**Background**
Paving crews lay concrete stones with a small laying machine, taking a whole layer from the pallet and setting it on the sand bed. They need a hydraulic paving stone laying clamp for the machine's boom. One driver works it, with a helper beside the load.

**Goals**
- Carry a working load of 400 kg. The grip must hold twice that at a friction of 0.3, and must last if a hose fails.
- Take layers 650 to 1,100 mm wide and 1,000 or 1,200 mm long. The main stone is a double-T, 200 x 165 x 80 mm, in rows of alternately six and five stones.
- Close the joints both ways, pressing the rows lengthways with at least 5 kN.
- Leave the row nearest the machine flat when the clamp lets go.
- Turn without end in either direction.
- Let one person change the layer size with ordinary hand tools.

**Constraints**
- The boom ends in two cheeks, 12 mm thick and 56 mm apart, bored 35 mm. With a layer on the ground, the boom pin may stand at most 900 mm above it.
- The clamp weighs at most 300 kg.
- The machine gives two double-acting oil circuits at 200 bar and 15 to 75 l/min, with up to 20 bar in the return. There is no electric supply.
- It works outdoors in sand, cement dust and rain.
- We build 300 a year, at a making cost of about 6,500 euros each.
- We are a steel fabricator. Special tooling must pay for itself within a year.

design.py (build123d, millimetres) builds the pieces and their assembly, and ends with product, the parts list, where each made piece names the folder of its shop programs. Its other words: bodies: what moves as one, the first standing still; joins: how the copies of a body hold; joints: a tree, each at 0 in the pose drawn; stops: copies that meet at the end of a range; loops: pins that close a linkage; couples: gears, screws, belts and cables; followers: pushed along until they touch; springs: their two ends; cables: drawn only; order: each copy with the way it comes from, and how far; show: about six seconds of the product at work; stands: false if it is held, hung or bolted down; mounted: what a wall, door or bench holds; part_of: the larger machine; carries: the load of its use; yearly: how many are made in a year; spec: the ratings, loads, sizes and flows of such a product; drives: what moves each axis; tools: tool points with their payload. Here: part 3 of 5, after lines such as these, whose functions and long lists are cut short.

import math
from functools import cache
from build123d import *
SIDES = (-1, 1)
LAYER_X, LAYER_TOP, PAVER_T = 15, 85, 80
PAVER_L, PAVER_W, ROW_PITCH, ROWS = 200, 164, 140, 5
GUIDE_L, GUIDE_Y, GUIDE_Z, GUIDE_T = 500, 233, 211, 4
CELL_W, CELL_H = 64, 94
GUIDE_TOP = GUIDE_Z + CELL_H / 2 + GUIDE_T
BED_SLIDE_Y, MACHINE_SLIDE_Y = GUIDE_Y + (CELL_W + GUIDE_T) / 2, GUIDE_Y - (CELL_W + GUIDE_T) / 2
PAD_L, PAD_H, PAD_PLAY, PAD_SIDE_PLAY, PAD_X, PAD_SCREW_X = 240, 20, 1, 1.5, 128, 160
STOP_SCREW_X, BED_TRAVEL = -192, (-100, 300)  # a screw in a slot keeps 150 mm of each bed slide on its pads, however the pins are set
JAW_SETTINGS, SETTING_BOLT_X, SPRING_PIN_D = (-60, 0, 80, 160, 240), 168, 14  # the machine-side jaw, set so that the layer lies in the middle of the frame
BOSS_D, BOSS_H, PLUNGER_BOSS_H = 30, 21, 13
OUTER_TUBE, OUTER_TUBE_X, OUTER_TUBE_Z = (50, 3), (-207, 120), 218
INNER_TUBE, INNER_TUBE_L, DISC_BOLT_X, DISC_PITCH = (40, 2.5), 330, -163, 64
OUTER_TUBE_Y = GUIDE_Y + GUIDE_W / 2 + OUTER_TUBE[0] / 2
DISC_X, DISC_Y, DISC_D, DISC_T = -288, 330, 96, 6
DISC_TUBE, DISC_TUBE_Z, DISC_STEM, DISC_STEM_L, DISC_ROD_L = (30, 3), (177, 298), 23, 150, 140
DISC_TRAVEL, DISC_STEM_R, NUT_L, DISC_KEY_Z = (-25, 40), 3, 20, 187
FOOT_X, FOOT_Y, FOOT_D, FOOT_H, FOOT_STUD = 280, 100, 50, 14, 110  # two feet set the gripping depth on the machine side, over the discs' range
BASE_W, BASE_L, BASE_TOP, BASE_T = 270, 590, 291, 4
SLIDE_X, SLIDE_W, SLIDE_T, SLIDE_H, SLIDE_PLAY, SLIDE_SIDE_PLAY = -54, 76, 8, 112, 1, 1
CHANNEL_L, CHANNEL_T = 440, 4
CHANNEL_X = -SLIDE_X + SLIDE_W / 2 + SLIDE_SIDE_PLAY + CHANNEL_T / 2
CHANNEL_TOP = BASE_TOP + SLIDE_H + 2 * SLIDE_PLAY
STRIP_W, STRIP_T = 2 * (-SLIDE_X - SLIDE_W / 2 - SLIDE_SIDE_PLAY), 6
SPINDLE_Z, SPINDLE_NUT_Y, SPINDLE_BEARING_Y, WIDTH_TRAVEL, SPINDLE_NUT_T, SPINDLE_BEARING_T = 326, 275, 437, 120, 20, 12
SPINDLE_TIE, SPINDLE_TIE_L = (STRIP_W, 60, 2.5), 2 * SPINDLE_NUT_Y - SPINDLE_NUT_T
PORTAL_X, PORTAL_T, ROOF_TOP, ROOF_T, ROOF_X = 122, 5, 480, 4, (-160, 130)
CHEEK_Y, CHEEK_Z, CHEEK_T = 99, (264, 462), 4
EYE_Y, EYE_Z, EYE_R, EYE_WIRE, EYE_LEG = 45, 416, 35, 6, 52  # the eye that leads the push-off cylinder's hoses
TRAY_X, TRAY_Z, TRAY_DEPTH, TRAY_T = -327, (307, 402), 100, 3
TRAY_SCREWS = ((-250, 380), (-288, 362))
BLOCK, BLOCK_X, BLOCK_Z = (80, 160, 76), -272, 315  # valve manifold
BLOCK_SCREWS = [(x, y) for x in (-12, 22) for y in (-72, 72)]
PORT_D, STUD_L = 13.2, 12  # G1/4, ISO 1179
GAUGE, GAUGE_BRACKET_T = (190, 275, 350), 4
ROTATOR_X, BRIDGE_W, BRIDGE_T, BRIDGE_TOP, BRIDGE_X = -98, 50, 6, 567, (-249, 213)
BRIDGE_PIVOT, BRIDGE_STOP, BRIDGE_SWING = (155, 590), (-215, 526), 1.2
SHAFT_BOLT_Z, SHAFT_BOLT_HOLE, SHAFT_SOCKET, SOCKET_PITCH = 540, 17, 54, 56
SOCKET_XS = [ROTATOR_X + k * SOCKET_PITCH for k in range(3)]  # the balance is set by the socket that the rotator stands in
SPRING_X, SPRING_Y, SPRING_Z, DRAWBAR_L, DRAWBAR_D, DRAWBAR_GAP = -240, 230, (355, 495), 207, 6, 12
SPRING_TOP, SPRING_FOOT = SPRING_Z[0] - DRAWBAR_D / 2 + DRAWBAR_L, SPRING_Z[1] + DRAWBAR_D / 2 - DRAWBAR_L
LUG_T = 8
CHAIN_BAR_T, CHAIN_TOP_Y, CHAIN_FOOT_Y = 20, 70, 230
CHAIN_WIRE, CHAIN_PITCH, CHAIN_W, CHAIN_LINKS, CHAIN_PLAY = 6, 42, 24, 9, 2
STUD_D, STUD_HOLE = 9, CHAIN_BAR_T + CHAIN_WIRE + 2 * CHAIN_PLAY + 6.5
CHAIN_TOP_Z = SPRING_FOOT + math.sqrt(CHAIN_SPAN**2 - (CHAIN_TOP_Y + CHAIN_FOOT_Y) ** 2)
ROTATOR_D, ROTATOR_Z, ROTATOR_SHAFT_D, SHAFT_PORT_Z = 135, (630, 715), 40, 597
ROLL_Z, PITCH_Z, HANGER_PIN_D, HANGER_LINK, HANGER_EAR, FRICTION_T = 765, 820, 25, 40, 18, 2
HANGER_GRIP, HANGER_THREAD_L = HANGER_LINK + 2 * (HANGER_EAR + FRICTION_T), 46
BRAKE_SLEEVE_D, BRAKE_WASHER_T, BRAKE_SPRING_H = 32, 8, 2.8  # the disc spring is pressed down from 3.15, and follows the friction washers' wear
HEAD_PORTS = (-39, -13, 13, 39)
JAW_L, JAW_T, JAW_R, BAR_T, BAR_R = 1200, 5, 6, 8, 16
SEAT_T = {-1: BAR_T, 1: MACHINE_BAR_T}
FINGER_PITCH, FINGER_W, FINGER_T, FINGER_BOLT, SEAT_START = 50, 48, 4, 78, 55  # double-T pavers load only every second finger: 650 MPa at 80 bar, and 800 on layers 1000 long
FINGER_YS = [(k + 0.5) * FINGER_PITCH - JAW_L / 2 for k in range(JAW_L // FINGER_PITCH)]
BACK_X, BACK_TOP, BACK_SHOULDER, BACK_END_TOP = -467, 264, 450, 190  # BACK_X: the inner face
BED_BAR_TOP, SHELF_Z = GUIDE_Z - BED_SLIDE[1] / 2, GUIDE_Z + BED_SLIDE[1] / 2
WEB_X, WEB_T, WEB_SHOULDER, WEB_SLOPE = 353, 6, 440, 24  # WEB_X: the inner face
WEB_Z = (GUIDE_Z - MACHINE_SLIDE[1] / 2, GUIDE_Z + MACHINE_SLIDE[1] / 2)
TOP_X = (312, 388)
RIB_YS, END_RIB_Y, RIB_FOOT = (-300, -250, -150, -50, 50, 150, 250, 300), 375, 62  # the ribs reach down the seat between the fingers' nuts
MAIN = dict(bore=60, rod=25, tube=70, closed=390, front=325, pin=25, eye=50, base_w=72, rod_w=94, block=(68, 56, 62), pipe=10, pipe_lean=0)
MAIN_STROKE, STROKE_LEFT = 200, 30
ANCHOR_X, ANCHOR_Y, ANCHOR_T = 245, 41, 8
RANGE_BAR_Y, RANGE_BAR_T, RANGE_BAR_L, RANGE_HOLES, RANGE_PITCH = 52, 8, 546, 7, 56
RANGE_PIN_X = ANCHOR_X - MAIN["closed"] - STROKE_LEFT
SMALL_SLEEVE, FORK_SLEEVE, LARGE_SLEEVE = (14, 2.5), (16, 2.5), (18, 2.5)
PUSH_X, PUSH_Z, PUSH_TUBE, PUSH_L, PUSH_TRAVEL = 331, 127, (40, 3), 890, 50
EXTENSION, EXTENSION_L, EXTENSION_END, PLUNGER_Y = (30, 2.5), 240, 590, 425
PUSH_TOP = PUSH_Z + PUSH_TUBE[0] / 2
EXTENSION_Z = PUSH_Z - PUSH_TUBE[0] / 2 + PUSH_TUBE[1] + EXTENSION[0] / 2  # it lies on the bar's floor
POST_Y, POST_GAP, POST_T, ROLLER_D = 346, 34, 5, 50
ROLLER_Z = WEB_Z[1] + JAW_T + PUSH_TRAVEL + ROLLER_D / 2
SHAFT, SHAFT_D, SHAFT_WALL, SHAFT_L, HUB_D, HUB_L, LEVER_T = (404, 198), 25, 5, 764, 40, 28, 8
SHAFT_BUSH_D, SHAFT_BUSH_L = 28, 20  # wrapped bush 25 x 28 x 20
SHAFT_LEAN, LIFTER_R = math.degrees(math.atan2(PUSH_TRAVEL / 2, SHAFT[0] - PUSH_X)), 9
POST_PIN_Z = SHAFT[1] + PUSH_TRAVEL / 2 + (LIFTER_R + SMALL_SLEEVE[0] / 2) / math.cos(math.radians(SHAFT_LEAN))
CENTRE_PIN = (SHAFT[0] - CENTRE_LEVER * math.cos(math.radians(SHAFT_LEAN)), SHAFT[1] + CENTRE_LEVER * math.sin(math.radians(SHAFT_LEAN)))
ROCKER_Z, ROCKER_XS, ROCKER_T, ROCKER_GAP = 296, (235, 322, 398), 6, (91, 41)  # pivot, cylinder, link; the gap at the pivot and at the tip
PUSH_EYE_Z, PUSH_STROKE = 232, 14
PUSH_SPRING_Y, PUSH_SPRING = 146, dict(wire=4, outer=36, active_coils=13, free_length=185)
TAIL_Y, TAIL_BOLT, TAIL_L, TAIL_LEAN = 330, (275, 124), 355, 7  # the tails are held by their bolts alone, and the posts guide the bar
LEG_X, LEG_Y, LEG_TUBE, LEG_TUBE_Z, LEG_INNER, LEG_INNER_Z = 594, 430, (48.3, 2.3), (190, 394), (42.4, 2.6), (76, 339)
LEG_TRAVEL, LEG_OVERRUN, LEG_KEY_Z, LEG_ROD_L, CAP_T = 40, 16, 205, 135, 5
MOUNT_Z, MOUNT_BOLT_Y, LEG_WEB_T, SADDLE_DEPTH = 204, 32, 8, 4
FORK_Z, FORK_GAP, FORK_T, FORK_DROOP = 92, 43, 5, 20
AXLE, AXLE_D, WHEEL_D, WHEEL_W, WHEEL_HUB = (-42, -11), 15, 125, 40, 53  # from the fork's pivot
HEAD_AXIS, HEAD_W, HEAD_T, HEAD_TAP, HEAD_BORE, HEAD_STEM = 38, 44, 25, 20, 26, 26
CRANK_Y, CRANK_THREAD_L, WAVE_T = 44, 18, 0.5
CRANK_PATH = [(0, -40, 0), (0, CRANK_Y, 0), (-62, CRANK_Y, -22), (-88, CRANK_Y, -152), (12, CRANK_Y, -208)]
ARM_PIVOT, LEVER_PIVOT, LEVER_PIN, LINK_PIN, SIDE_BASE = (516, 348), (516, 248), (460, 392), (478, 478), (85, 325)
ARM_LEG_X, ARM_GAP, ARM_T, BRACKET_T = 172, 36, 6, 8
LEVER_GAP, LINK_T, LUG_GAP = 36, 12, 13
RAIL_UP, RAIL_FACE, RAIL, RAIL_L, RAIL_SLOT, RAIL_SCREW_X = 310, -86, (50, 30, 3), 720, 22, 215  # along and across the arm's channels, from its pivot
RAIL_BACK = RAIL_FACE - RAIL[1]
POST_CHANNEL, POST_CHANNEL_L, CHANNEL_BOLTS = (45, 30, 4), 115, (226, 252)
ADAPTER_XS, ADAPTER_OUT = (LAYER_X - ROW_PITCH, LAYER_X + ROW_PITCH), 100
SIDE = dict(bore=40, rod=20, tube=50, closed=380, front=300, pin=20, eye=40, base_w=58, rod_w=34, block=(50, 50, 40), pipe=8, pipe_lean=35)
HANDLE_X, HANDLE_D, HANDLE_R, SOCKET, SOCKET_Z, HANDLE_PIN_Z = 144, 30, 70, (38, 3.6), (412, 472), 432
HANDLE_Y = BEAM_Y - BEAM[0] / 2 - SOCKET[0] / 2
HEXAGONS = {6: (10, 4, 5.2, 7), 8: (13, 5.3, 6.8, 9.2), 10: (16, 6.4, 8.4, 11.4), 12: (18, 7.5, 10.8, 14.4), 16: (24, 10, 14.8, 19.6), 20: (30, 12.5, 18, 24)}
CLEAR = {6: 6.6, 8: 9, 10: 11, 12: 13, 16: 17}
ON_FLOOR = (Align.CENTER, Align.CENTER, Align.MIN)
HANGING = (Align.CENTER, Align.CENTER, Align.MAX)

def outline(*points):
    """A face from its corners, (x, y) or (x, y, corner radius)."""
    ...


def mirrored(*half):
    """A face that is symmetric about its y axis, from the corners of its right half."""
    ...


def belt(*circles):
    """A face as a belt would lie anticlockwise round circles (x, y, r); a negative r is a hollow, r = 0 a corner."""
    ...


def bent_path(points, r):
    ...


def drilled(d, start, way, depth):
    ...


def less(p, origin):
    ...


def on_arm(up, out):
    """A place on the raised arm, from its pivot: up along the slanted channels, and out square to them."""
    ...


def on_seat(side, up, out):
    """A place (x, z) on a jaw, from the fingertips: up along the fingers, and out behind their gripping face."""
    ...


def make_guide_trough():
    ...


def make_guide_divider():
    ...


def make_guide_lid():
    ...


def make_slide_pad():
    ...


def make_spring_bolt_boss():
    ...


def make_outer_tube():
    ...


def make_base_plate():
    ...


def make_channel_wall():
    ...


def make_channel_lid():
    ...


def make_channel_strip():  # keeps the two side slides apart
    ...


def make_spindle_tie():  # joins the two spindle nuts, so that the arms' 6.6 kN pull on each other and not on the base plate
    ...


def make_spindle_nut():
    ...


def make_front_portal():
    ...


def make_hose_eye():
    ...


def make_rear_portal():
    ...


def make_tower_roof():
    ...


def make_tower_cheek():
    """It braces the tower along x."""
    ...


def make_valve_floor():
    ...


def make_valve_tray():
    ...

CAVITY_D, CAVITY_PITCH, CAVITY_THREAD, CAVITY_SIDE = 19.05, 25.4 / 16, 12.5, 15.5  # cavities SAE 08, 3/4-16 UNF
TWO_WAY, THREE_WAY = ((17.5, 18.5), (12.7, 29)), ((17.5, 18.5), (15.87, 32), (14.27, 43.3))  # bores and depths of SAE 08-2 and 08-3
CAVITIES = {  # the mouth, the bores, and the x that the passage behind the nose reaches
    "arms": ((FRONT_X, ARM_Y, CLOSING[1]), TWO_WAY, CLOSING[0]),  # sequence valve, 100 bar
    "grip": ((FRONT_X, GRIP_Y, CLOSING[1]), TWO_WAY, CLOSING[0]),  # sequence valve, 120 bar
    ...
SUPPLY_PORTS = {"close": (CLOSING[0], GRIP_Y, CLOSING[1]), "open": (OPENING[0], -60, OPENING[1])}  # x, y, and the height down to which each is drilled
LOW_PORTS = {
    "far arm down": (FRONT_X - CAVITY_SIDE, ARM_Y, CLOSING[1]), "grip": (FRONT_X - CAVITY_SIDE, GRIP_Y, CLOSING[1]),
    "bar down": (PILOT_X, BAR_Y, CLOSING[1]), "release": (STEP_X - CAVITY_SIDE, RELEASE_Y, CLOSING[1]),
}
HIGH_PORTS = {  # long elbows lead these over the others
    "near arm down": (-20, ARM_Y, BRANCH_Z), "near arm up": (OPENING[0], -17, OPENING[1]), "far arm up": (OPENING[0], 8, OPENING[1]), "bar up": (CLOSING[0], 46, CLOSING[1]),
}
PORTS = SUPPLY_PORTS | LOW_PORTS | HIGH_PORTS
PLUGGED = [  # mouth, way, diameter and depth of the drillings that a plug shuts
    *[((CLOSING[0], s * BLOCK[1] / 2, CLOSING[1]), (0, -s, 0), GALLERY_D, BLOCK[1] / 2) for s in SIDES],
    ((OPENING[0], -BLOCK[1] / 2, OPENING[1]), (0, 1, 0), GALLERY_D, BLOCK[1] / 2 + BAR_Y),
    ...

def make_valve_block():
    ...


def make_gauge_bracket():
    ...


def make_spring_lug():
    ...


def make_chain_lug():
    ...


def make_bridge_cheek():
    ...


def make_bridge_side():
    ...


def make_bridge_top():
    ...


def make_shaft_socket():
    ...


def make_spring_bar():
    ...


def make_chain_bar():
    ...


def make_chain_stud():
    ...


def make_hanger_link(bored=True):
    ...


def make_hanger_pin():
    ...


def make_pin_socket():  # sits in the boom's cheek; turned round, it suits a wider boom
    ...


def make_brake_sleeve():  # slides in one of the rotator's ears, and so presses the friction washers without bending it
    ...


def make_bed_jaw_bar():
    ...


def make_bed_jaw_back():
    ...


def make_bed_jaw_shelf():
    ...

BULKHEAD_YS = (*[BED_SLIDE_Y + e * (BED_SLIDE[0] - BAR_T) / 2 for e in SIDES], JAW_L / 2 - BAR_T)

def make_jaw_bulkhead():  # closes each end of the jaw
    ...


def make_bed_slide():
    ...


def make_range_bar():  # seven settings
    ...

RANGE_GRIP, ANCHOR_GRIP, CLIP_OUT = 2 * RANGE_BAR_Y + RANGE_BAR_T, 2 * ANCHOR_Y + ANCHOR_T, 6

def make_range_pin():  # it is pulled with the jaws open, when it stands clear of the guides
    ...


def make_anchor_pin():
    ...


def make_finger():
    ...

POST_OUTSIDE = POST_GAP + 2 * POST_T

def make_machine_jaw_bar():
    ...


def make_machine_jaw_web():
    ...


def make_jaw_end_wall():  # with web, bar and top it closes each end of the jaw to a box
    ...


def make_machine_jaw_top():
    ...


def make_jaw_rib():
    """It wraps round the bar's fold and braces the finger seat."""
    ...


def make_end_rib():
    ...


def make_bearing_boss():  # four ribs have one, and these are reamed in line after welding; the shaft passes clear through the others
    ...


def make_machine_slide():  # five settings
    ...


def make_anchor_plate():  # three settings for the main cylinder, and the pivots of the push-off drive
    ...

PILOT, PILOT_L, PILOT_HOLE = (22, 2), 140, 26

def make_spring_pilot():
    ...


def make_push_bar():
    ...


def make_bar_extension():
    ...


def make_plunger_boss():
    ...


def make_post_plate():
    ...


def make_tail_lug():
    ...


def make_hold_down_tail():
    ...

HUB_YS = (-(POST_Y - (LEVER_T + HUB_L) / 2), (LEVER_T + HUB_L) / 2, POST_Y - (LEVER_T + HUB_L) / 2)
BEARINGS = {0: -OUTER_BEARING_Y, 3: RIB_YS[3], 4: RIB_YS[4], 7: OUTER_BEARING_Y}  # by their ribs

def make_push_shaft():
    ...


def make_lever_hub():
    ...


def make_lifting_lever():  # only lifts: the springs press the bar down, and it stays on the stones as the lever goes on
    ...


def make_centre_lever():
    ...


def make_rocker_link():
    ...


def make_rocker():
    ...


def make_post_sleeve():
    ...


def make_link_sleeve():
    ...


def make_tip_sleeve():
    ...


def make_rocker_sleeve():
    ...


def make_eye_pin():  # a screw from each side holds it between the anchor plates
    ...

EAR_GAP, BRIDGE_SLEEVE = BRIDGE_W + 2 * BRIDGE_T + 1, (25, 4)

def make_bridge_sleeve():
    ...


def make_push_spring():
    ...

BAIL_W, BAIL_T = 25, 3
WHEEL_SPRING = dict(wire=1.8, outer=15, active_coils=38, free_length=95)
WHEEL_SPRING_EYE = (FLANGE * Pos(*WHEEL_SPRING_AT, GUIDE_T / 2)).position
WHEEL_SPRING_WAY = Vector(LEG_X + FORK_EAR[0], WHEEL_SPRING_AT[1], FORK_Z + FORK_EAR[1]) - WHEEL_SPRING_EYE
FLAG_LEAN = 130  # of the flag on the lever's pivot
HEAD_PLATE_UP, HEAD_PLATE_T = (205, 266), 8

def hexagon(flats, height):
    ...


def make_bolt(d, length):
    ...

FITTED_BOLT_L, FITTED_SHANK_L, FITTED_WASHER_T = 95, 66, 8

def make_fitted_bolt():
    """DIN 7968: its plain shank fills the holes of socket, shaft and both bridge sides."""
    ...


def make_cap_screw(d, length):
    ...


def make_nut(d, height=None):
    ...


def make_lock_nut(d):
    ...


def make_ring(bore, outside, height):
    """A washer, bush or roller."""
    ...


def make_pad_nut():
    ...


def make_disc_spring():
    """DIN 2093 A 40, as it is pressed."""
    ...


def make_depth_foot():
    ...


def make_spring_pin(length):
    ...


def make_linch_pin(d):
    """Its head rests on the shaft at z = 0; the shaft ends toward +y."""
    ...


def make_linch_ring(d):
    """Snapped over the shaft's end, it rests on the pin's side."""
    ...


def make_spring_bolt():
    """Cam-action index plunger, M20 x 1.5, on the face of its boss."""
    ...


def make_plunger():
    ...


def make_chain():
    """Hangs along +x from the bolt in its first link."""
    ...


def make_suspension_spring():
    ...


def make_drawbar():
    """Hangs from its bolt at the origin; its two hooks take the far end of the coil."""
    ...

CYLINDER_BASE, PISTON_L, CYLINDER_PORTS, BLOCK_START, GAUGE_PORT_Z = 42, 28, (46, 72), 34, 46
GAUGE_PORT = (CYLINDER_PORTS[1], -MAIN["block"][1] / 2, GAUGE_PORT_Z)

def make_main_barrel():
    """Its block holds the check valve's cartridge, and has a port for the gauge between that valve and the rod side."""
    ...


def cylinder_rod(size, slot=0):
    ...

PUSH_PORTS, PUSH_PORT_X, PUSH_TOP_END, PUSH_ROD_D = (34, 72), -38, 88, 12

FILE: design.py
def make_push_barrel():
    """Bore 25; upright on its trunnions, with the rod below. Both ports stand in the block of its load-holding valve."""
    middle = sum(PUSH_PORTS) / 2
    with BuildPart() as part:
        add(drilled(38, (0, 0, -13), (0, 0, 1), PUSH_TOP_END + 13))
        chamfer(part.edges().filter_by(GeomType.CIRCLE), 2)
        Box(28, ROCKER_GAP[1] - 1, 22)
        add(drilled(12, (0, -26, 0), (0, 1, 0), 52))
        with Locations((PUSH_PORT_X / 2, 0, middle)):
            Box(-PUSH_PORT_X, 24, PUSH_PORTS[1] - PUSH_PORTS[0] + 22)
        add(Location(Plane((PUSH_PORT_X + 10, -12, middle), z_dir=(0, -1, 0), x_dir=(0, 0, 1))) * hexagon(17, 8))
        add([drilled(25, (0, 0, 30), (0, 0, 1), 20 + PUSH_STROKE), drilled(PUSH_ROD_D + 0.1, (0, 0, -13), (0, 0, 1), 45)], mode=Mode.SUBTRACT)
        add([drilled(PORT_D, (PUSH_PORT_X, 0, z), (1, 0, 0), STUD_L + 2) for z in PUSH_PORTS], mode=Mode.SUBTRACT)
    return part.part


def make_push_rod():
    eye = PUSH_EYE_Z - ROCKER_Z
    with BuildPart() as part:
        add([drilled(24.9, (0, 0, 30), (0, 0, 1), 20), drilled(PUSH_ROD_D, (0, 0, eye), (0, 0, 1), 30 - eye), drilled(26, (0, -36, eye), (0, 1, 0), 72)])
        add(drilled(SMALL_SLEEVE[0] + 0.2, (0, -36, eye), (0, 1, 0), 72), mode=Mode.SUBTRACT)
    return part.part


HEAD_PORT_Y, HEAD_PORT_Z = -47, ROTATOR_Z[1] - ROTATOR_Z[0] + 12
BYPASS, BYPASS_AT, BYPASS_SCREW_X, BYPASS_TAP = (76, 22, 22), (0, -50, HEAD_PORT_Z + 12), 26, 11


def make_rotator_housing():
    """Vane motor with thrust bearing and two oil passages; its lower flange lies on z = 0, and the neck reaches below."""
    r, h, roll = ROTATOR_D / 2, ROTATOR_Z[1] - ROTATOR_Z[0], ROLL_Z - ROTATOR_Z[0]
    with BuildPart() as part:
        revolve(Plane.XZ * outline((0, -16), (42, -16), (54, 0), (r, 0, 3), (r, 24, 2), (r - 14, 24), (r - 14, h - 22), (r, h - 22, 2), (r, h, 3), (58, h), (46, h + 22), (0, h + 22)), Axis.Z)
        with PolarLocations(r - 9, 10):
            with Locations((0, 0, -6)):
                Cylinder(6.5, h + 4, align=ON_FLOOR)
        with Locations((0, HEAD_PORT_Y, h)):
            Box(102, 24, 24, align=ON_FLOOR)
        for s, t in zip(SIDES, (HANGER_EAR, HANGER_EAR - 3)):  # the brake sleeve stands out of the thinner ear on both sides
            extrude(Plane.YZ.offset(s * (HANGER_GRIP - HANGER_EAR) / 2) * belt((0, roll, 27), (-44, h, 0), (44, h, 0)), t / 2, both=True)
        add([drilled(HANGER_PIN_D + 0.1, (0, 0, roll), (-1, 0, 0), r), drilled(BRAKE_SLEEVE_D, (0, 0, roll), (1, 0, 0), r)], mode=Mode.SUBTRACT)
        add([drilled(6, (s * BYPASS_SCREW_X, *BYPASS_AT[1:]), (0, 0, -1), BYPASS_TAP) for s in SIDES], mode=Mode.SUBTRACT)
        add([drilled(PORT_D, (x, HEAD_PORT_Y - 12, HEAD_PORT_Z), (0, 1, 0), STUD_L + 2) for x in HEAD_PORTS], mode=Mode.SUBTRACT)
        add([drilled(ROTATOR_SHAFT_D + 10.1, (0, 0, -16), (0, 0, 1), 30), drilled(96.2, (0, 0, 13.9), (0, 0, 1), 56.2)], mode=Mode.SUBTRACT)
    return part.part


def make_rotator_shaft():
    foot, port, bolt = SHAFT_BOLT_Z - SHAFT_SOCKET / 2 - ROTATOR_Z[0], SHAFT_PORT_Z - ROTATOR_Z[0], SHAFT_BOLT_Z - ROTATOR_Z[0]
    r, shoulder = ROTATOR_SHAFT_D / 2, BRIDGE_TOP - ROTATOR_Z[0]
    with BuildPart() as part:
        revolve(Plane.XZ * outline((0, foot), (r - 1, foot), (r, foot + 1), (r, shoulder), (r + 4.5, shoulder), (r + 4.5, -18), (r + 5, -18), (r + 5, 14), (48, 14), (48, 70), (0, 70)), Axis.Z)
        add(drilled(22, (-28, 0, port), (1, 0, 0), 56))
        add([drilled(SHAFT_BOLT_HOLE, (0, -r, bolt), (0, 1, 0), 2 * r), *[drilled(PORT_D, (s * 28, 0, port), (-s, 0, 0), STUD_L + 2) for s in SIDES]], mode=Mode.SUBTRACT)
    return part.part


def make_bypass_valve():
    """Flanged on the rotator's port block, over the two passages of the clamp's circuit."""
    with BuildPart() as part:
        Box(*BYPASS, align=ON_FLOOR)
        add(Location(Plane((-BYPASS[0] / 2, 0, BYPASS[2] / 2), z_dir=(-1, 0, 0), x_dir=(0, 1, 0))) * hexagon(17, 12))
        add([drilled(CLEAR[6], (s * BYPASS_SCREW_X, 0, 0), (0, 0, 1), BYPASS[2]) for s in SIDES], mode=Mode.SUBTRACT)
    return part.part


LOCK, LOCK_NUT_L, LOCK_PORTS = (52, 40, 45), 14, (-13, 13)
LOCK_L = LOCK_NUT_L + LOCK[2]


def make_lock_valve():
    """Double pilot-operated check valve on two swivel studs in the rotator's ports. Its two relief cartridges stand out at the side."""
    with BuildPart() as part:
        with Locations((0, 0, LOCK_NUT_L)):
            Box(*LOCK, align=ON_FLOOR)
        for x in LOCK_PORTS:
            add([Pos(x, 0, 0) * hexagon(19, LOCK_NUT_L), drilled(PORT_D, (x, 0, 0), (0, 0, -1), STUD_L)])
        add([Location(Plane((LOCK[0] / 2, 0, LOCK_NUT_L + z), z_dir=(1, 0, 0), x_dir=(0, 1, 0))) * hexagon(17, 12) for z in (11.5, 33.5)])
        for x in LOCK_PORTS:
            add([drilled(PORT_D, (x, 0, LOCK_L), (0, 0, -1), STUD_L + 2), drilled(6, (x, 0, -STUD_L), (0, 0, 1), STUD_L + LOCK_NUT_L)], mode=Mode.SUBTRACT)
    return part.part


THROTTLE_L = 30


def make_throttle():
    """In-line flow regulator, G1/4 male and female."""
    with BuildPart() as part:
        add(hexagon(19, THROTTLE_L))
        Cylinder(PORT_D / 2, STUD_L, align=HANGING)
        add([drilled(PORT_D, (0, 0, THROTTLE_L), (0, 0, -1), STUD_L + 2), drilled(2, (0, 0, -STUD_L), (0, 0, 1), THROTTLE_L)], mode=Mode.SUBTRACT)
    return part.part


HOSE_END_L, FITTING_BORE, ELBOW_L, ELBOW_H, LONG_ELBOW_H = 44, 7, 56, 32, 60


def make_hose_end():
    """G1/4 stud, 24 degree cone 10L, and the hose's ferrule."""
    with BuildPart() as part:
        add(hexagon(18, 16))
        Cylinder(8.5, HOSE_END_L, align=ON_FLOOR)
        Cylinder(PORT_D / 2, STUD_L, align=HANGING)
        add(drilled(FITTING_BORE, (0, 0, -STUD_L), (0, 0, 1), HOSE_END_L + STUD_L), mode=Mode.SUBTRACT)
    return part.part


def make_hose_elbow(height):
    path = bent_path([(0, 0, -STUD_L), (0, 0, height), (ELBOW_L, 0, height)], 14)
    with BuildPart() as part:
        with BuildSketch(Plane.XY.offset(-STUD_L)):
            Circle(5)
        sweep(path=path)
        add([hexagon(18, 14), drilled(18, (ELBOW_L, 0, height), (-1, 0, 0), 34)])
        Cylinder(PORT_D / 2, STUD_L, align=HANGING)
        with BuildSketch(Plane.XY.offset(-STUD_L)):
            Circle(FITTING_BORE / 2)
        sweep(path=path, mode=Mode.SUBTRACT)
    return part.part


def make_screw_plug():
    with BuildPart() as part:
        Cylinder(9, 4, align=ON_FLOOR)
        Cylinder(PORT_D / 2, STUD_L, align=HANGING)
        with BuildSketch(Plane.XY.offset(4)):
            RegularPolygon(3, 6, major_radius=False)
        extrude(amount=-6, mode=Mode.SUBTRACT)
    return part.part


def make_cartridge_valve(bores):
    """Size SAE 08, with adjusting screw and lock nut. An O-ring under its hexagon seals it to the outside, and one in each lower bore parts its ports."""
    nose, depth = bores[-1]
    with BuildPart() as part:
        add([hexagon(22, 10), Pos(0, 0, 28) * hexagon(13, 5)])
        Cylinder(9.5, 28, align=ON_FLOOR)
        Cylinder(4, 42, align=ON_FLOOR)
        Cylinder(CAVITY_D / 2, CAVITY_THREAD - 1.5, align=HANGING)
        Cylinder(nose / 2, depth - 1, align=HANGING)
        for (_, start), (d, _) in zip(bores, bores[1:-1]):
            add(drilled(d, (0, 0, -start - 1), (0, 0, -1), 6))
    return part.part


def make_gauge():
    """Lies on z = 0 with the shoulder of its G1/4 back connection."""
    with BuildPart() as part:
        revolve(Plane.XZ * outline((0, -16), (PORT_D / 2, -16), (PORT_D / 2, 0), (10, 0), (10, 8), (31.5, 8, 3), (31.5, 30), (34, 30), (34, 38, 2), (29, 38), (29, 35), (0, 35)), Axis.Z)
        with BuildSketch(Plane.XY.offset(35)):  # a tick for each 25 bar
            with PolarLocations(24, 11, start_angle=45, angular_range=270, endpoint=True):
                Rectangle(6, 1)
        extrude(amount=-0.3, mode=Mode.SUBTRACT)
        with BuildSketch(Plane.XY.offset(35)):  # the needle, at 80 bar
            add(Rot(0, 0, 315 - 270 * 80 / 250) * belt((0, 0, 2.5), (20, 0, 0.4)))
        extrude(amount=1)
    return part.part


def make_gauge_union():
    with BuildPart() as part:
        add(hexagon(19, 18))
        Cylinder(8.5, HOSE_END_L, align=ON_FLOOR)
        add([drilled(PORT_D, (0, 0, 0), (0, 0, 1), 14), drilled(5, (0, 0, 0), (0, 0, 1), HOSE_END_L)], mode=Mode.SUBTRACT)
    return part.part


def paver(inset):
    wide, waist, end = PAVER_W / 2 - inset, ROW_PITCH - PAVER_W / 2 - inset, PAVER_L / 2 - inset
    return mirrored((wide, -end), (wide, -60), (waist, -40), (waist, 40), (wide, 60), (wide, end))


def make_paver_layer():
    places = [((row - (ROWS - 1) / 2) * ROW_PITCH, (k - (5 - row % 2) / 2) * PAVER_L) for row in range(ROWS) for k in range(6 - row % 2)]
    with BuildPart() as part:
        with BuildSketch():
            add([Pos(*p) * paver(0) for p in places])
        extrude(amount=PAVER_T - 5)
        with BuildSketch(Plane.XY.offset(PAVER_T - 5)):  # the joints show between the pavers' faces
            add([Pos(*p) * paver(3) for p in places])
        extrude(amount=5)
    return part.part


# ---------------------------------------------------------------- places

X, Y, Z = Vector(1, 0, 0), Vector(0, 1, 0), Vector(0, 0, 1)
TURNS = [Rot(0, 0, 180), Location()]  # the near and the far one of a pair
FLIPS = [Rot(180, 0, 0), Location()]


def on_xz(x, y, z, turn=0):
    return Pos(x, y, z) * Rot(90, 0, 0) * Rot(0, 0, turn)


def on_yz(x, y, z, turn=0):
    return Location(Plane.YZ) * Pos(y, z, x) * Rot(0, 0, turn)


def at(point, way, x=None):
    """A place whose z axis points that way."""
    return Location(Plane(Vector(point), z_dir=Vector(way), x_dir=x))


def slope(a, b):
    return math.degrees(math.atan2(b[1] - a[1], b[0] - a[0]))


def both(*places):
    """The places in the near side unit, then in the far one."""
    return [turn * place for turn in TURNS for place in places]


ARM_OUT, ARM_UP = Vector(0, *on_arm(0, 1)), Vector(0, *on_arm(1, 0))


def arm_point(x, up, out):
    return Vector(x, *ARM_PIVOT) + ARM_UP * up + ARM_OUT * out


def in_arm(x, up, out):
    return at(arm_point(x, up, out), X, ARM_OUT)


def through(point, way, grip):
    """A bolt's head and its nut, on both sides of a stack whose middle is at the point."""
    return at(Vector(point) + way * grip / 2, way), at(Vector(point) - way * grip / 2, -way)


def seat_point(side, up, out, y):
    x, z = on_seat(side, up, out)
    return Vector(x, y, z)


def seat_way(side):
    return seat_point(side, 0, 1, 0) - seat_point(side, 0, 0, 0)


PADS = [Pos(e * PAD_X, s * BED_SLIDE_Y, GUIDE_Z + u * CELL_H / 2) * Rot(0, 0, 90 - 90 * e) * Rot(90 + 90 * u, 0, 0) for s in SIDES for e in SIDES for u in SIDES]
PAD_HOLES = [p * Pos(PAD_SCREW_X - PAD_X, 0, 0) for p in PADS]
BOSSES = [at((SETTING_BOLT_X, s * MACHINE_SLIDE_Y, GUIDE_TOP), Z, Y * s) for s in SIDES] + [at((DISC_BOLT_X, s * (OUTER_TUBE_Y + OUTER_TUBE[0] / 2), OUTER_TUBE_Z), Y * s, -Z) for s in SIDES]
BLOCK_AT = Pos(BLOCK_X, 0, BLOCK_Z)
STOP_NUTS = [Pos(STOP_SCREW_X, s * BED_SLIDE_Y, GUIDE_TOP) for s in SIDES]
VALVES = {name: BLOCK_AT * at(mouth, X, Z) for name, (mouth, _, _) in CAVITIES.items()}
PLUGS = [BLOCK_AT * at(mouth, -Vector(way)) for mouth, way, _, _ in PLUGGED]
EYE_AT = Pos(PORTAL_X + (PORTAL_T + EYE_WIRE) / 2, EYE_Y, EYE_Z)
FEET = [Pos(FOOT_X, s * FOOT_Y, 0) for s in SIDES]
UPPER_BAR_X, LOWER_BAR_X = SPRING_X - DRAWBAR_GAP / 2, SPRING_X + DRAWBAR_GAP / 2
DRAWBAR_ENDS = [(Vector(UPPER_BAR_X, s * SPRING_Y, SPRING_TOP), X) for s in SIDES] + [(Vector(LOWER_BAR_X, s * SPRING_Y, SPRING_FOOT), -X) for s in SIDES]
CHAIN_X = BRIDGE_X[1] + CHAIN_BAR_T / 2
CHAIN_OFF = (CHAIN_BAR_T + CHAIN_WIRE) / 2 + CHAIN_PLAY
CHAIN_TOPS = [at((CHAIN_X + s * (CHAIN_OFF + CHAIN_WIRE / 2 + CHAIN_PLAY), -s * CHAIN_TOP_Y, CHAIN_TOP_Z), X * s) for s in SIDES]  # the top link swings free on its stud
CHAIN_FEET = [at((CHAIN_X + s * (CHAIN_OFF + CHAIN_WIRE / 2), s * CHAIN_FOOT_Y, SPRING_FOOT), X * s) for s in SIDES]
CHAIN_STUDS = [at((CHAIN_X - s * CHAIN_BAR_T / 2, -s * CHAIN_TOP_Y, CHAIN_TOP_Z), X * s, -Z) for s in SIDES]
CHAIN_CLIPS = [p * at((STUD_D / 2, 0, STUD_HOLE), X, Y) for p in CHAIN_STUDS]
HANGER_AXES = [at((ROTATOR_X, 0, PITCH_Z), -Y), at((ROTATOR_X, 0, ROLL_Z), -X)]
BRAKES = [p * FLIPS[0] * Pos(0, 0, HANGER_GRIP / 2) for p in HANGER_AXES]
BRAKE_NUTS = [p * Pos(0, 0, BRAKE_WASHER_T + BRAKE_SPRING_H) for p in BRAKES]
ROTATOR_AT = Pos(ROTATOR_X, 0, ROTATOR_Z[0])
MAIN_AT = Pos(ANCHOR_X, 0, GUIDE_Z) * Rot(0, 0, 180)
PUSH_AT = Pos(ROCKER_XS[1], 0, ROCKER_Z)
SIDE_AT = Pos(SLIDE_X, *SIDE_BASE) * Rot(slope(SIDE_BASE, LEVER_PIN), 0, 0) * Rot(0, 0, 90)
DISCS, LEGS = [Pos(DISC_X, s * DISC_Y, 0) for s in SIDES], [Pos(LEG_X, s * LEG_Y, 0) for s in SIDES]
DISC_HEAD_Z, LEG_HEAD_Z = DISC_TUBE_Z[1] + CAP_T + 0.2, LEG_TUBE_Z[1] + CAP_T + 0.2
HEADS = [p * Pos(0, 0, DISC_HEAD_Z) for p in DISCS] + [p * Pos(0, 0, LEG_HEAD_Z) for p in LEGS]
CRANKS = [p * Pos(0, 0, HEAD_AXIS) for p in HEADS[2:]]
GRIP_WAY = (Vector(CRANK_PATH[-1]) - Vector(CRANK_PATH[-2])).normalized()
KEYS = [p * at((-LEG_TUBE[0] / 2, 0, LEG_KEY_Z), -X) for p in LEGS] + [p * at((-DISC_TUBE[0] / 2, 0, DISC_KEY_Z), -X) for p in DISCS]
FORKS = [p * Pos(0, 0, FORK_Z) for p in LEGS]
AXLES = [p * Pos(AXLE[0], 0, AXLE[1]) for p in FORKS]
WHEEL_SPRINGS = [Pos(0, s * LEG_Y, 0) * at(WHEEL_SPRING_EYE, WHEEL_SPRING_WAY, Y.cross(WHEEL_SPRING_WAY)) * Pos(0, 0, -WHEEL_SPRING["wire"] / 2) for s in SIDES]
LEVER_WAY = Vector(0, *less(LEVER_PIN, LEVER_PIVOT)).normalized()
FLAGS = both(
    *[at((s * (ARM_LEG_X + ARM_GAP / 2 + ARM_T), *ARM_PIVOT), X * s, Z) for s in SIDES],
    at((SLIDE_X - SLIDE_W / 2, *LEVER_PIVOT), -X, Y.rotate(Axis.X, FLAG_LEAN)),
    at((SLIDE_X + LEVER_GAP / 2 + LEVER_T, *LEVER_PIN), X, -LEVER_WAY))
RANGE_CLIP, ANCHOR_CLIP = (at((x, grip / 2 + CLIP_OUT, GUIDE_Z + MAIN["pin"] / 2 - 0.05), Z, X) for x, grip in ((RANGE_PIN_X, RANGE_GRIP), (ANCHOR_X, ANCHOR_GRIP)))
ADAPTERS = [turn * at(arm_point(s * x, RAIL_UP, RAIL_FACE), ARM_OUT, X) for s, turn in zip(SIDES, TURNS) for x in ADAPTER_XS]

# Bolts with their lock nuts: (the head's place, the nut's place)
FINGER_BOLTS = [through(seat_point(s, FINGER_BOLT, (FINGER_T + SEAT_T[s]) / 2, y), -seat_way(s), FINGER_T + SEAT_T[s]) for s in SIDES for y in FINGER_YS]
TRAY_BOLTS = [through((x, s * (CHEEK_Y + TRAY_T / 2), z), Y * s, CHEEK_T + TRAY_T) for s in SIDES for x, z in TRAY_SCREWS]
POST_BOLTS = [through((PUSH_X, s * POST_Y, z), Y * s, POST_OUTSIDE) for z in (POST_PIN_Z, ROLLER_Z) for s in SIDES] + [through((ROCKER_XS[2], 0, ROCKER_Z), -Y, ROCKER_GAP[1] + 2 * ROCKER_T)]
ROCKER_BOLTS = [through((ROCKER_XS[0], 0, ROCKER_Z), -Y, ROCKER_GAP[0] + 2 * ROCKER_T)]
LINK_BOLTS = [through((CENTRE_PIN[0], 0, CENTRE_PIN[1]), -Y, LEVER_T + 1 + 2 * POST_T)]
TAIL_BOLTS = [through((TAIL_BOLT[0], s * (TAIL_Y - WEB_T / 2), TAIL_BOLT[1]), Y * s, 2 * WEB_T) for s in SIDES]
RAIL_POST_BOLTS = [[turn * p for p in through(arm_point(s * ARM_LEG_X, up, RAIL_BACK + (HEAD_PLATE_T - POST_CHANNEL[2]) / 2), -ARM_OUT, HEAD_PLATE_T + POST_CHANNEL[2])] for turn in TURNS for s in SIDES for up in CHANNEL_BOLTS]
DRAWBAR_BOLTS = [through(p + way * (2 - LUG_T) / 2, way, LUG_T + DRAWBAR_D + 2) for p, way in DRAWBAR_ENDS]
HANDLE_BOLTS = [[head * Pos(0, 0, HEAD_AXIS) * p for p in through((0, -WAVE_T / 2, 0), Y * s, HEAD_W + WAVE_T + 2 * BAIL_T)] for s, head in zip(SIDES, HEADS)]
MOUNT_BOLTS = [through((TOP_X[1], s * LEG_Y + e * MOUNT_BOLT_Y, MOUNT_Z), X, 2 * WEB_T) for s in SIDES for e in SIDES]
FORK_BOLTS = [through((LEG_X, s * LEG_Y, FORK_Z), Y * s, FORK_GAP + 2 * FORK_T) for s in SIDES]
LUG_BOLTS = [[turn * p for p in through((SLIDE_X, *LINK_PIN), X, LUG_GAP + 2 * LUG_T)] for turn in TURNS]
SOCKET_BOLTS = [[turn * p for p in through((s * HANDLE_X, HANDLE_Y, HANDLE_PIN_Z), X * s, SOCKET[0])] for turn in TURNS for s in SIDES]
BRIDGE_BOLTS = [through((x, 0, z), -Y, EAR_GAP + 2 * BRIDGE_T) for x, z in (BRIDGE_PIVOT, BRIDGE_STOP)]
SHAFT_BOLTS = [through((ROTATOR_X, FITTED_WASHER_T / 2, SHAFT_BOLT_Z), -Y, BRIDGE_W + 2 * BRIDGE_T + FITTED_WASHER_T)]

BLOCK_PORTS = {name: BLOCK_AT * Pos(x, y, BLOCK[2]) for name, (x, y, _) in PORTS.items()}
HEAD_FACES = [ROTATOR_AT * at((x, HEAD_PORT_Y - 12, HEAD_PORT_Z), -Y, Z.rotate(Axis.Y, -42)) for x in HEAD_PORTS]
LOCK_AT = ROTATOR_AT * at((sum(HEAD_PORTS[2:]) / 2, HEAD_PORT_Y - 12, HEAD_PORT_Z), -Y, X)
THROTTLES = [p * Pos(0, 0, LOCK_L) for p in HEAD_FACES[2:]]  # they stand on the lock valve
# Oil ports that take a straight hose end
BLOCK_ENDS = [BLOCK_PORTS[name] for name in SUPPLY_PORTS]
PUSH_ENDS = [PUSH_AT * at((PUSH_PORT_X, 0, z), -X) for z in PUSH_PORTS]
SHAFT_ENDS = [at((ROTATOR_X + s * 28, 0, SHAFT_PORT_Z), X * s) for s in SIDES]
GAUGE_END = MAIN_AT * at(GAUGE_PORT, -Y)
GAUGE_UNION = at(Vector(GAUGE) - X * GAUGE_BRACKET_T / 2, -X)
# Oil ports that take an elbow
HEAD_ELBOWS = HEAD_FACES[:2] + [p * Pos(0, 0, THROTTLE_L) for p in THROTTLES]
MAIN_ELBOWS = [MAIN_AT * at((x, 0, MAIN["block"][2]), Z, Y) for x in CYLINDER_PORTS]

LOW_ELBOWS, HIGH_ELBOWS = ([BLOCK_PORTS[name] for name in ports] for ports in (LOW_PORTS, HIGH_PORTS))
SIDE_ELBOWS = [turn * SIDE_AT * Pos(x, 0, SIDE["block"][2]) * Rot(0, 0, angle) for turn, angle in zip(TURNS, (130, -90)) for x in CYLINDER_PORTS]  # they turn off to the side


def placed(piece, places):
    return [place * piece for place in places]


def heads(d, length, pairs):
    return placed(make_bolt(d, length), [pair[0] for pair in pairs])


def nuts(d, pairs):
    return placed(make_lock_nut(d), [pair[1] for pair in pairs])


if __name__ == "__main__":
    assembly = Compound(children=[
        *placed(make_guide_trough(), both(on_yz(0, GUIDE_Y, GUIDE_Z))),  # Guide trough
        *placed(make_guide_divider(), [on_xz(0, s * GUIDE_Y, GUIDE_Z) for s in SIDES]),  # Guide divider
        *placed(make_guide_lid(), [Pos(0, s * GUIDE_Y, GUIDE_TOP - GUIDE_T / 2) * flip for s, flip in zip(SIDES, FLIPS)]),  # Guide lid
        *placed(make_slide_pad(), PADS),  # Slide pad
        *placed(make_pad_nut(), PAD_HOLES),  # Pad nut
        *placed(make_bolt(8, 12), [p * at((0, 0, -GUIDE_T), -Z) for p in PAD_HOLES]),  # Pad screw, thread lock
        *placed(make_nut(16), STOP_NUTS),  # Stop nut
        *placed(make_bolt(16, 40), [p * Pos(0, 0, HEXAGONS[16][2]) for p in STOP_NUTS]),  # Stop screw, thread lock
        *placed(make_outer_tube(), [on_yz(OUTER_TUBE_X[0], s * OUTER_TUBE_Y, OUTER_TUBE_Z) for s in SIDES]),  # Perforated tube
        *placed(make_spring_bolt_boss(), BOSSES),  # Spring bolt boss
        *placed(make_spring_bolt(), [p * Pos(0, 0, BOSS_H) for p in BOSSES]),  # Spring bolt
        on_xz(0, 0, BASE_TOP) * make_base_plate(),  # Base plate-1
        *placed(make_channel_wall(), [on_yz(s * CHANNEL_X, 0, (BASE_TOP + CHANNEL_TOP) / 2) for s in SIDES]),  # Channel wall
        Pos(0, 0, CHANNEL_TOP + CHANNEL_T / 2) * make_channel_lid(),  # Channel lid-1
        Pos(0, 0, CHANNEL_TOP - STRIP_T / 2) * make_channel_strip(),  # Channel strip-1
        on_xz(0, 0, BASE_TOP + SPINDLE_TIE[1] / 2) * make_spindle_tie(),  # Spindle tie-1
        *placed(make_spindle_nut(), both(on_xz(0, SPINDLE_NUT_Y, SPINDLE_Z))),  # Spindle nut
        on_yz(PORTAL_X, 0, BASE_TOP) * make_front_portal(),  # Front portal-1
        EYE_AT * make_hose_eye(),  # Hose eye-1
        on_yz(-PORTAL_X, 0, BASE_TOP) * make_rear_portal(),  # Rear portal-1
        on_yz(sum(ROOF_X) / 2, 0, ROOF_TOP) * make_tower_roof(),  # Tower roof-1
        *placed(make_tower_cheek(), [on_xz(BLOCK_X, s * CHEEK_Y, BLOCK_Z) for s in SIDES]),  # Tower cheek
        BLOCK_AT * Pos(0, 0, -CHEEK_T / 2) * make_valve_floor(),  # Valve floor-1
        Pos(TRAY_X, 0, sum(TRAY_Z) / 2) * make_valve_tray(),  # Valve tray-1
        *heads(8, 16, TRAY_BOLTS),  # Tray screw, thread lock
        *placed(make_nut(8), [nut for _, nut in TRAY_BOLTS]),  # Tray nut
        BLOCK_AT * make_valve_block(),  # Valve manifold-1
        *placed(make_bolt(8, 16), [BLOCK_AT * at((x, y, -CHEEK_T), -Z) for x, y in BLOCK_SCREWS]),  # Manifold screw, thread lock
        *placed(make_cartridge_valve(TWO_WAY), [VALVES[name] for name in ("arms", "grip", "bar")]),  # Sequence valve
        *placed(make_cartridge_valve(TWO_WAY), [VALVES[name] for name in ("grip limit", "release limit")]),  # Relief valve
        VALVES["delay"] * make_cartridge_valve(TWO_WAY),  # Flow regulator-1
        VALVES["release"] * make_cartridge_valve(THREE_WAY),  # Release valve-1
        *placed(make_screw_plug(), PLUGS),  # Gallery plug
        *placed(make_hose_end(), BLOCK_ENDS + PUSH_ENDS + SHAFT_ENDS + [GAUGE_END]),  # Hose end
        *placed(make_hose_elbow(LONG_ELBOW_H), HIGH_ELBOWS + SIDE_ELBOWS),  # Long hose elbow
        on_yz(*GAUGE) * make_gauge_bracket(),  # Gauge bracket-1
        at(Vector(GAUGE) + X * GAUGE_BRACKET_T / 2, X) * make_gauge(),  # Pressure gauge-1
        GAUGE_UNION * make_gauge_union(),  # Gauge union-1
        *placed(make_spring_lug(), [on_yz(LOWER_BAR_X + (DRAWBAR_D + LUG_T) / 2, s * SPRING_Y, SPRING_FOOT) for s in SIDES]),  # Spring lug
        *placed(make_chain_lug(), [on_yz(CHAIN_X + s * (CHAIN_OFF - (CHAIN_WIRE + LUG_T) / 2), s * CHAIN_FOOT_Y, SPRING_FOOT) for s in SIDES]),  # Chain lug
        *placed(make_bridge_cheek(), [on_xz(BRIDGE_PIVOT[0], s * (EAR_GAP + BRIDGE_T) / 2, BRIDGE_PIVOT[1]) for s in SIDES]),  # Bridge cheek

        *placed(make_bridge_side(), [on_xz(ROTATOR_X, s * (BRIDGE_W + BRIDGE_T) / 2, SHAFT_BOLT_Z) for s in SIDES]),  # Bridge side
        Pos(ROTATOR_X, 0, BRIDGE_TOP - JAW_T / 2) * make_bridge_top(),  # Bridge top-1
        *placed(make_shaft_socket(), [Pos(x, 0, SHAFT_BOLT_Z) for x in SOCKET_XS]),  # Shaft socket
        on_yz(BRIDGE_X[0] - LUG_T / 2, 0, SPRING_TOP) * make_spring_bar(),  # Spring bar-1
        on_yz(CHAIN_X, 0, CHAIN_TOP_Z) * make_chain_bar(),  # Chain bar-1
        *placed(make_bridge_sleeve(), [on_xz(x, 0, z) for x, z in (BRIDGE_PIVOT, BRIDGE_STOP)]),  # Bridge sleeve
        *heads(16, 100, BRIDGE_BOLTS),  # Bridge bolt
        *nuts(16, BRIDGE_BOLTS),  # Bridge nut
        SHAFT_BOLTS[0][0] * make_fitted_bolt(),  # Shaft bolt-1
        SHAFT_BOLTS[0][1] * Pos(0, 0, -FITTED_WASHER_T) * make_ring(17.5, 30, FITTED_WASHER_T),  # Shaft washer-1
        *nuts(16, SHAFT_BOLTS),  # Shaft nut
        *placed(make_suspension_spring(), [Pos(SPRING_X, s * SPRING_Y, SPRING_Z[0]) for s in SIDES]),  # Suspension spring
        *placed(make_drawbar(), [on_yz(*p, 90 - 90 * way.X) for p, way in DRAWBAR_ENDS]),  # Drawbar
        *placed(make_ring(10.5, 20, 2), [at(p + way * DRAWBAR_D / 2, way) for p, way in DRAWBAR_ENDS]),  # Drawbar washer
        *heads(10, 30, DRAWBAR_BOLTS),  # Drawbar bolt
        *nuts(10, DRAWBAR_BOLTS),  # Drawbar nut
        *placed(make_chain(), [on_yz(CHAIN_X + s * CHAIN_OFF, -s * CHAIN_TOP_Y, CHAIN_TOP_Z, slope((-s * CHAIN_TOP_Y, CHAIN_TOP_Z), (s * CHAIN_FOOT_Y, SPRING_FOOT))) for s in SIDES]),  # Chain
        *placed(make_chain_stud(), CHAIN_STUDS),  # Chain stud
        *placed(make_ring(10.5, 20, 2), CHAIN_TOPS),  # Stud washer
        *placed(make_linch_pin(4.5), CHAIN_CLIPS),  # Chain linch pin
        *placed(make_linch_ring(4.5), CHAIN_CLIPS),  # Chain linch ring
        *placed(make_ring(8.4, 21, 4), CHAIN_FEET),  # Chain washer
        *placed(make_bolt(8, 20), [p * Pos(0, 0, 4) for p in CHAIN_FEET]),  # Chain screw, thread lock
        ROTATOR_AT * make_rotator_housing(),  # Rotator housing-1
        ROTATOR_AT * make_rotator_shaft(),  # Rotator shaft-1
        ROTATOR_AT * Pos(BYPASS_AT) * make_bypass_valve(),  # Bypass valve-1
        *placed(make_cap_screw(6, 30), [ROTATOR_AT * Pos(BYPASS_AT) * Pos(s * BYPASS_SCREW_X, 0, BYPASS[2]) for s in SIDES]),  # Bypass screw, thread lock
        LOCK_AT * make_lock_valve(),  # Lock valve-1
        *placed(make_throttle(), THROTTLES),  # Rotator throttle
        *placed(make_hose_elbow(ELBOW_H), HEAD_ELBOWS + MAIN_ELBOWS + LOW_ELBOWS),  # Hose elbow
        Pos(ROTATOR_X, 0, ROLL_Z) * make_hanger_link(),  # Hanger link-1
        *placed(make_hanger_pin(), [p * Pos(0, 0, HANGER_GRIP / 2) for p in HANGER_AXES]),  # Hanger pin
        *placed(make_ring(HANGER_PIN_D + 0.5, 44, FRICTION_T), [p * flip * Pos(0, 0, HANGER_LINK / 2) for p in HANGER_AXES for flip in FLIPS]),  # Friction washer
        *placed(make_pin_socket(), [HANGER_AXES[0] * flip * Pos(0, 0, HANGER_LINK / 2 + FRICTION_T) for flip in FLIPS]),  # Pin socket
        BRAKES[1] * Pos(0, 0, -HANGER_EAR) * make_brake_sleeve(),  # Brake sleeve-1
        *placed(make_ring(21, 44, BRAKE_WASHER_T), BRAKES),  # Brake washer
        *placed(make_disc_spring(), [p * Pos(0, 0, BRAKE_WASHER_T) for p in BRAKES]),  # Brake disc spring
        *placed(make_nut(20), BRAKE_NUTS),  # Brake nut
        *placed(make_nut(20, 10), [p * Pos(0, 0, HEXAGONS[20][2]) for p in BRAKE_NUTS]),  # Brake lock nut

        on_xz(BACK_X, 0, BED_BAR_TOP) * make_bed_jaw_bar(),  # Bed jaw bar-1
        on_xz(BACK_X, 0, BED_BAR_TOP) * make_bed_jaw_back(),  # Bed jaw back-1
        Pos(BACK_X, 0, SHELF_Z + JAW_T / 2) * Rot(0, 0, -90) * make_bed_jaw_shelf(),  # Bed jaw shelf-1
        *placed(make_bed_slide(), [on_yz(BACK_X, s * BED_SLIDE_Y, GUIDE_Z) for s in SIDES]),  # Bed slide
        *placed(make_jaw_bulkhead(), [on_xz(BACK_X, s * y, BED_BAR_TOP) for s in SIDES for y in BULKHEAD_YS]),  # Jaw bulkhead
        *placed(make_range_bar(), [on_xz(BACK_X, s * RANGE_BAR_Y, GUIDE_Z) for s in SIDES]),  # Range bar
        at((RANGE_PIN_X, -RANGE_GRIP / 2, GUIDE_Z), -Y, Z) * make_range_pin(),  # Range pin-1
        RANGE_CLIP * make_linch_pin(6),  # Range linch pin-1
        RANGE_CLIP * make_linch_ring(6),  # Range linch ring-1
        MAIN_AT * make_main_barrel(),  # Main cylinder barrel-1
        MAIN_AT * Pos(STROKE_LEFT, 0, 0) * cylinder_rod(MAIN),  # Main cylinder rod-1
        at((ANCHOR_X, -ANCHOR_GRIP / 2, GUIDE_Z), -Y, Z) * make_anchor_pin(),  # Anchor pin-1
        ANCHOR_CLIP * make_linch_pin(6),  # Anchor linch pin-1
        ANCHOR_CLIP * make_linch_ring(6),  # Anchor linch ring-1
        *placed(make_finger(), [at(seat_point(s, FINGER_BOLT, FINGER_T / 2, y), seat_way(s) * s, Y) for s in SIDES for y in FINGER_YS]),  # Finger
        *heads(10, 30, FINGER_BOLTS),  # Finger bolt
        *nuts(10, FINGER_BOLTS),  # Finger nut

        on_xz(WEB_X, 0, WEB_Z[0]) * make_machine_jaw_bar(),  # Machine jaw bar-1
        on_yz(WEB_X + WEB_T / 2, 0, WEB_Z[0]) * make_machine_jaw_web(),  # Machine jaw web-1
        *placed(make_jaw_end_wall(), [at((TOP_X[1] - WEB_T / 2, s * LEG_Y, WEB_Z[0]), X * s, Y * s) for s in SIDES]),  # Jaw end wall
        on_yz(WEB_X, 0, WEB_Z[1]) * make_machine_jaw_top(),  # Machine jaw top-1
        *placed(make_jaw_rib(), [on_xz(SHAFT[0], y, SHAFT[1]) for y in RIB_YS]),  # Jaw rib
        *placed(make_end_rib(), [on_xz(SHAFT[0], s * END_RIB_Y, SHAFT[1]) for s in SIDES]),  # End rib
        *placed(make_bearing_boss(), [on_xz(SHAFT[0], y, SHAFT[1]) for y in BEARINGS.values()]),  # Bearing boss
        *placed(make_ring(SHAFT_D, SHAFT_BUSH_D, SHAFT_BUSH_L), [on_xz(SHAFT[0], y + SHAFT_BUSH_L / 2, SHAFT[1]) for y in BEARINGS.values()]),  # Shaft bush
        *placed(make_depth_foot(), [p * Pos(0, 0, LAYER_TOP) for p in FEET]),  # Depth foot
        *placed(make_nut(16), [p * Pos(0, 0, WEB_Z[0]) for p in FEET]),  # Foot lock nut
        *placed(make_machine_slide(), [at((WEB_X, s * MACHINE_SLIDE_Y, GUIDE_Z), -X, -Y) for s in SIDES]),  # Machine slide
        *placed(make_anchor_plate(), [on_xz(ANCHOR_X, s * ANCHOR_Y, GUIDE_Z) for s in SIDES]),  # Anchor plate
        *placed(make_spring_pilot(), [Pos(PUSH_X, s * PUSH_SPRING_Y, WEB_Z[1] - PILOT_L / 2) for s in SIDES]),  # Spring pilot

        on_xz(PUSH_X, 0, PUSH_Z) * make_push_bar(),  # Push-off bar-1
        *placed(make_bar_extension(), [at((PUSH_X, s * EXTENSION_END, EXTENSION_Z), -Y * s, X * s) for s in SIDES]),  # Bar extension
        *placed(make_plunger_boss(), [Pos(PUSH_X, s * PLUNGER_Y, PUSH_TOP) for s in SIDES]),  # Plunger boss
        *placed(make_plunger(), [Pos(PUSH_X, s * PLUNGER_Y, PUSH_TOP + PLUNGER_BOSS_H) for s in SIDES]),  # Spring plunger
        *placed(make_post_plate(), [on_xz(PUSH_X, s * POST_Y + e * (POST_GAP + POST_T) / 2, PUSH_TOP) for s in SIDES for e in SIDES]),  # Post plate
        *placed(make_post_sleeve(), [on_xz(PUSH_X, s * POST_Y, z) for z in (POST_PIN_Z, ROLLER_Z) for s in SIDES]),  # Post sleeve
        *placed(make_ring(SMALL_SLEEVE[0], ROLLER_D, POST_GAP), [on_xz(PUSH_X, s * POST_Y + POST_GAP / 2, ROLLER_Z) for s in SIDES]),  # Stop roller
        *heads(8, 65, POST_BOLTS),  # Post bolt
        *nuts(8, POST_BOLTS),  # Post nut
        *placed(make_tail_lug(), [on_xz(TAIL_BOLT[0], s * (TAIL_Y - WEB_T), TAIL_BOLT[1]) for s in SIDES]),  # Tail lug
        *placed(make_hold_down_tail(), [on_xz(TAIL_BOLT[0], s * TAIL_Y, TAIL_BOLT[1], -TAIL_LEAN) for s in SIDES]),  # Hold-down tail
        *heads(10, 25, TAIL_BOLTS),  # Tail bolt
        *nuts(10, TAIL_BOLTS),  # Tail nut
        *placed(make_push_spring(), [Pos(PUSH_X, s * PUSH_SPRING_Y, PUSH_TOP) for s in SIDES]),  # Push-off spring
        at((SHAFT[0], 0, SHAFT[1]), Y, X) * make_push_shaft(),  # Push-off shaft-1
        *placed(make_lever_hub(), [at((SHAFT[0], y, SHAFT[1]), Y, X) for y in HUB_YS]),  # Lever hub
        *placed(make_spring_pin(HUB_D), [at((SHAFT[0], y, SHAFT[1]), X) for y in HUB_YS]),  # Hub spring pin
        *placed(make_lifting_lever(), [on_xz(SHAFT[0], s * POST_Y, SHAFT[1], 180 - SHAFT_LEAN) for s in SIDES]),  # Lifting lever
        on_xz(SHAFT[0], 0, SHAFT[1], 180 - SHAFT_LEAN) * make_centre_lever(),  # Centre lever-1
        *placed(make_rocker_link(), [on_xz(CENTRE_PIN[0], s * (LEVER_T + 1 + POST_T) / 2, CENTRE_PIN[1], slope(CENTRE_PIN, (ROCKER_XS[2], ROCKER_Z))) for s in SIDES]),  # Rocker link
        on_xz(CENTRE_PIN[0], 0, CENTRE_PIN[1]) * make_link_sleeve(),  # Link sleeve-1
        *heads(8, 30, LINK_BOLTS),  # Link bolt
        *nuts(8, LINK_BOLTS),  # Link nut
        *placed(make_rocker(), [Pos(ROCKER_XS[0], 0, ROCKER_Z) * flip for flip in FLIPS]),  # Rocker
        on_xz(ROCKER_XS[2], 0, ROCKER_Z) * make_tip_sleeve(),  # Tip sleeve-1
        on_xz(ROCKER_XS[0], 0, ROCKER_Z) * make_rocker_sleeve(),  # Rocker sleeve-1
        on_xz(ROCKER_XS[1], 0, PUSH_EYE_Z) * make_eye_pin(),  # Eye pin-1
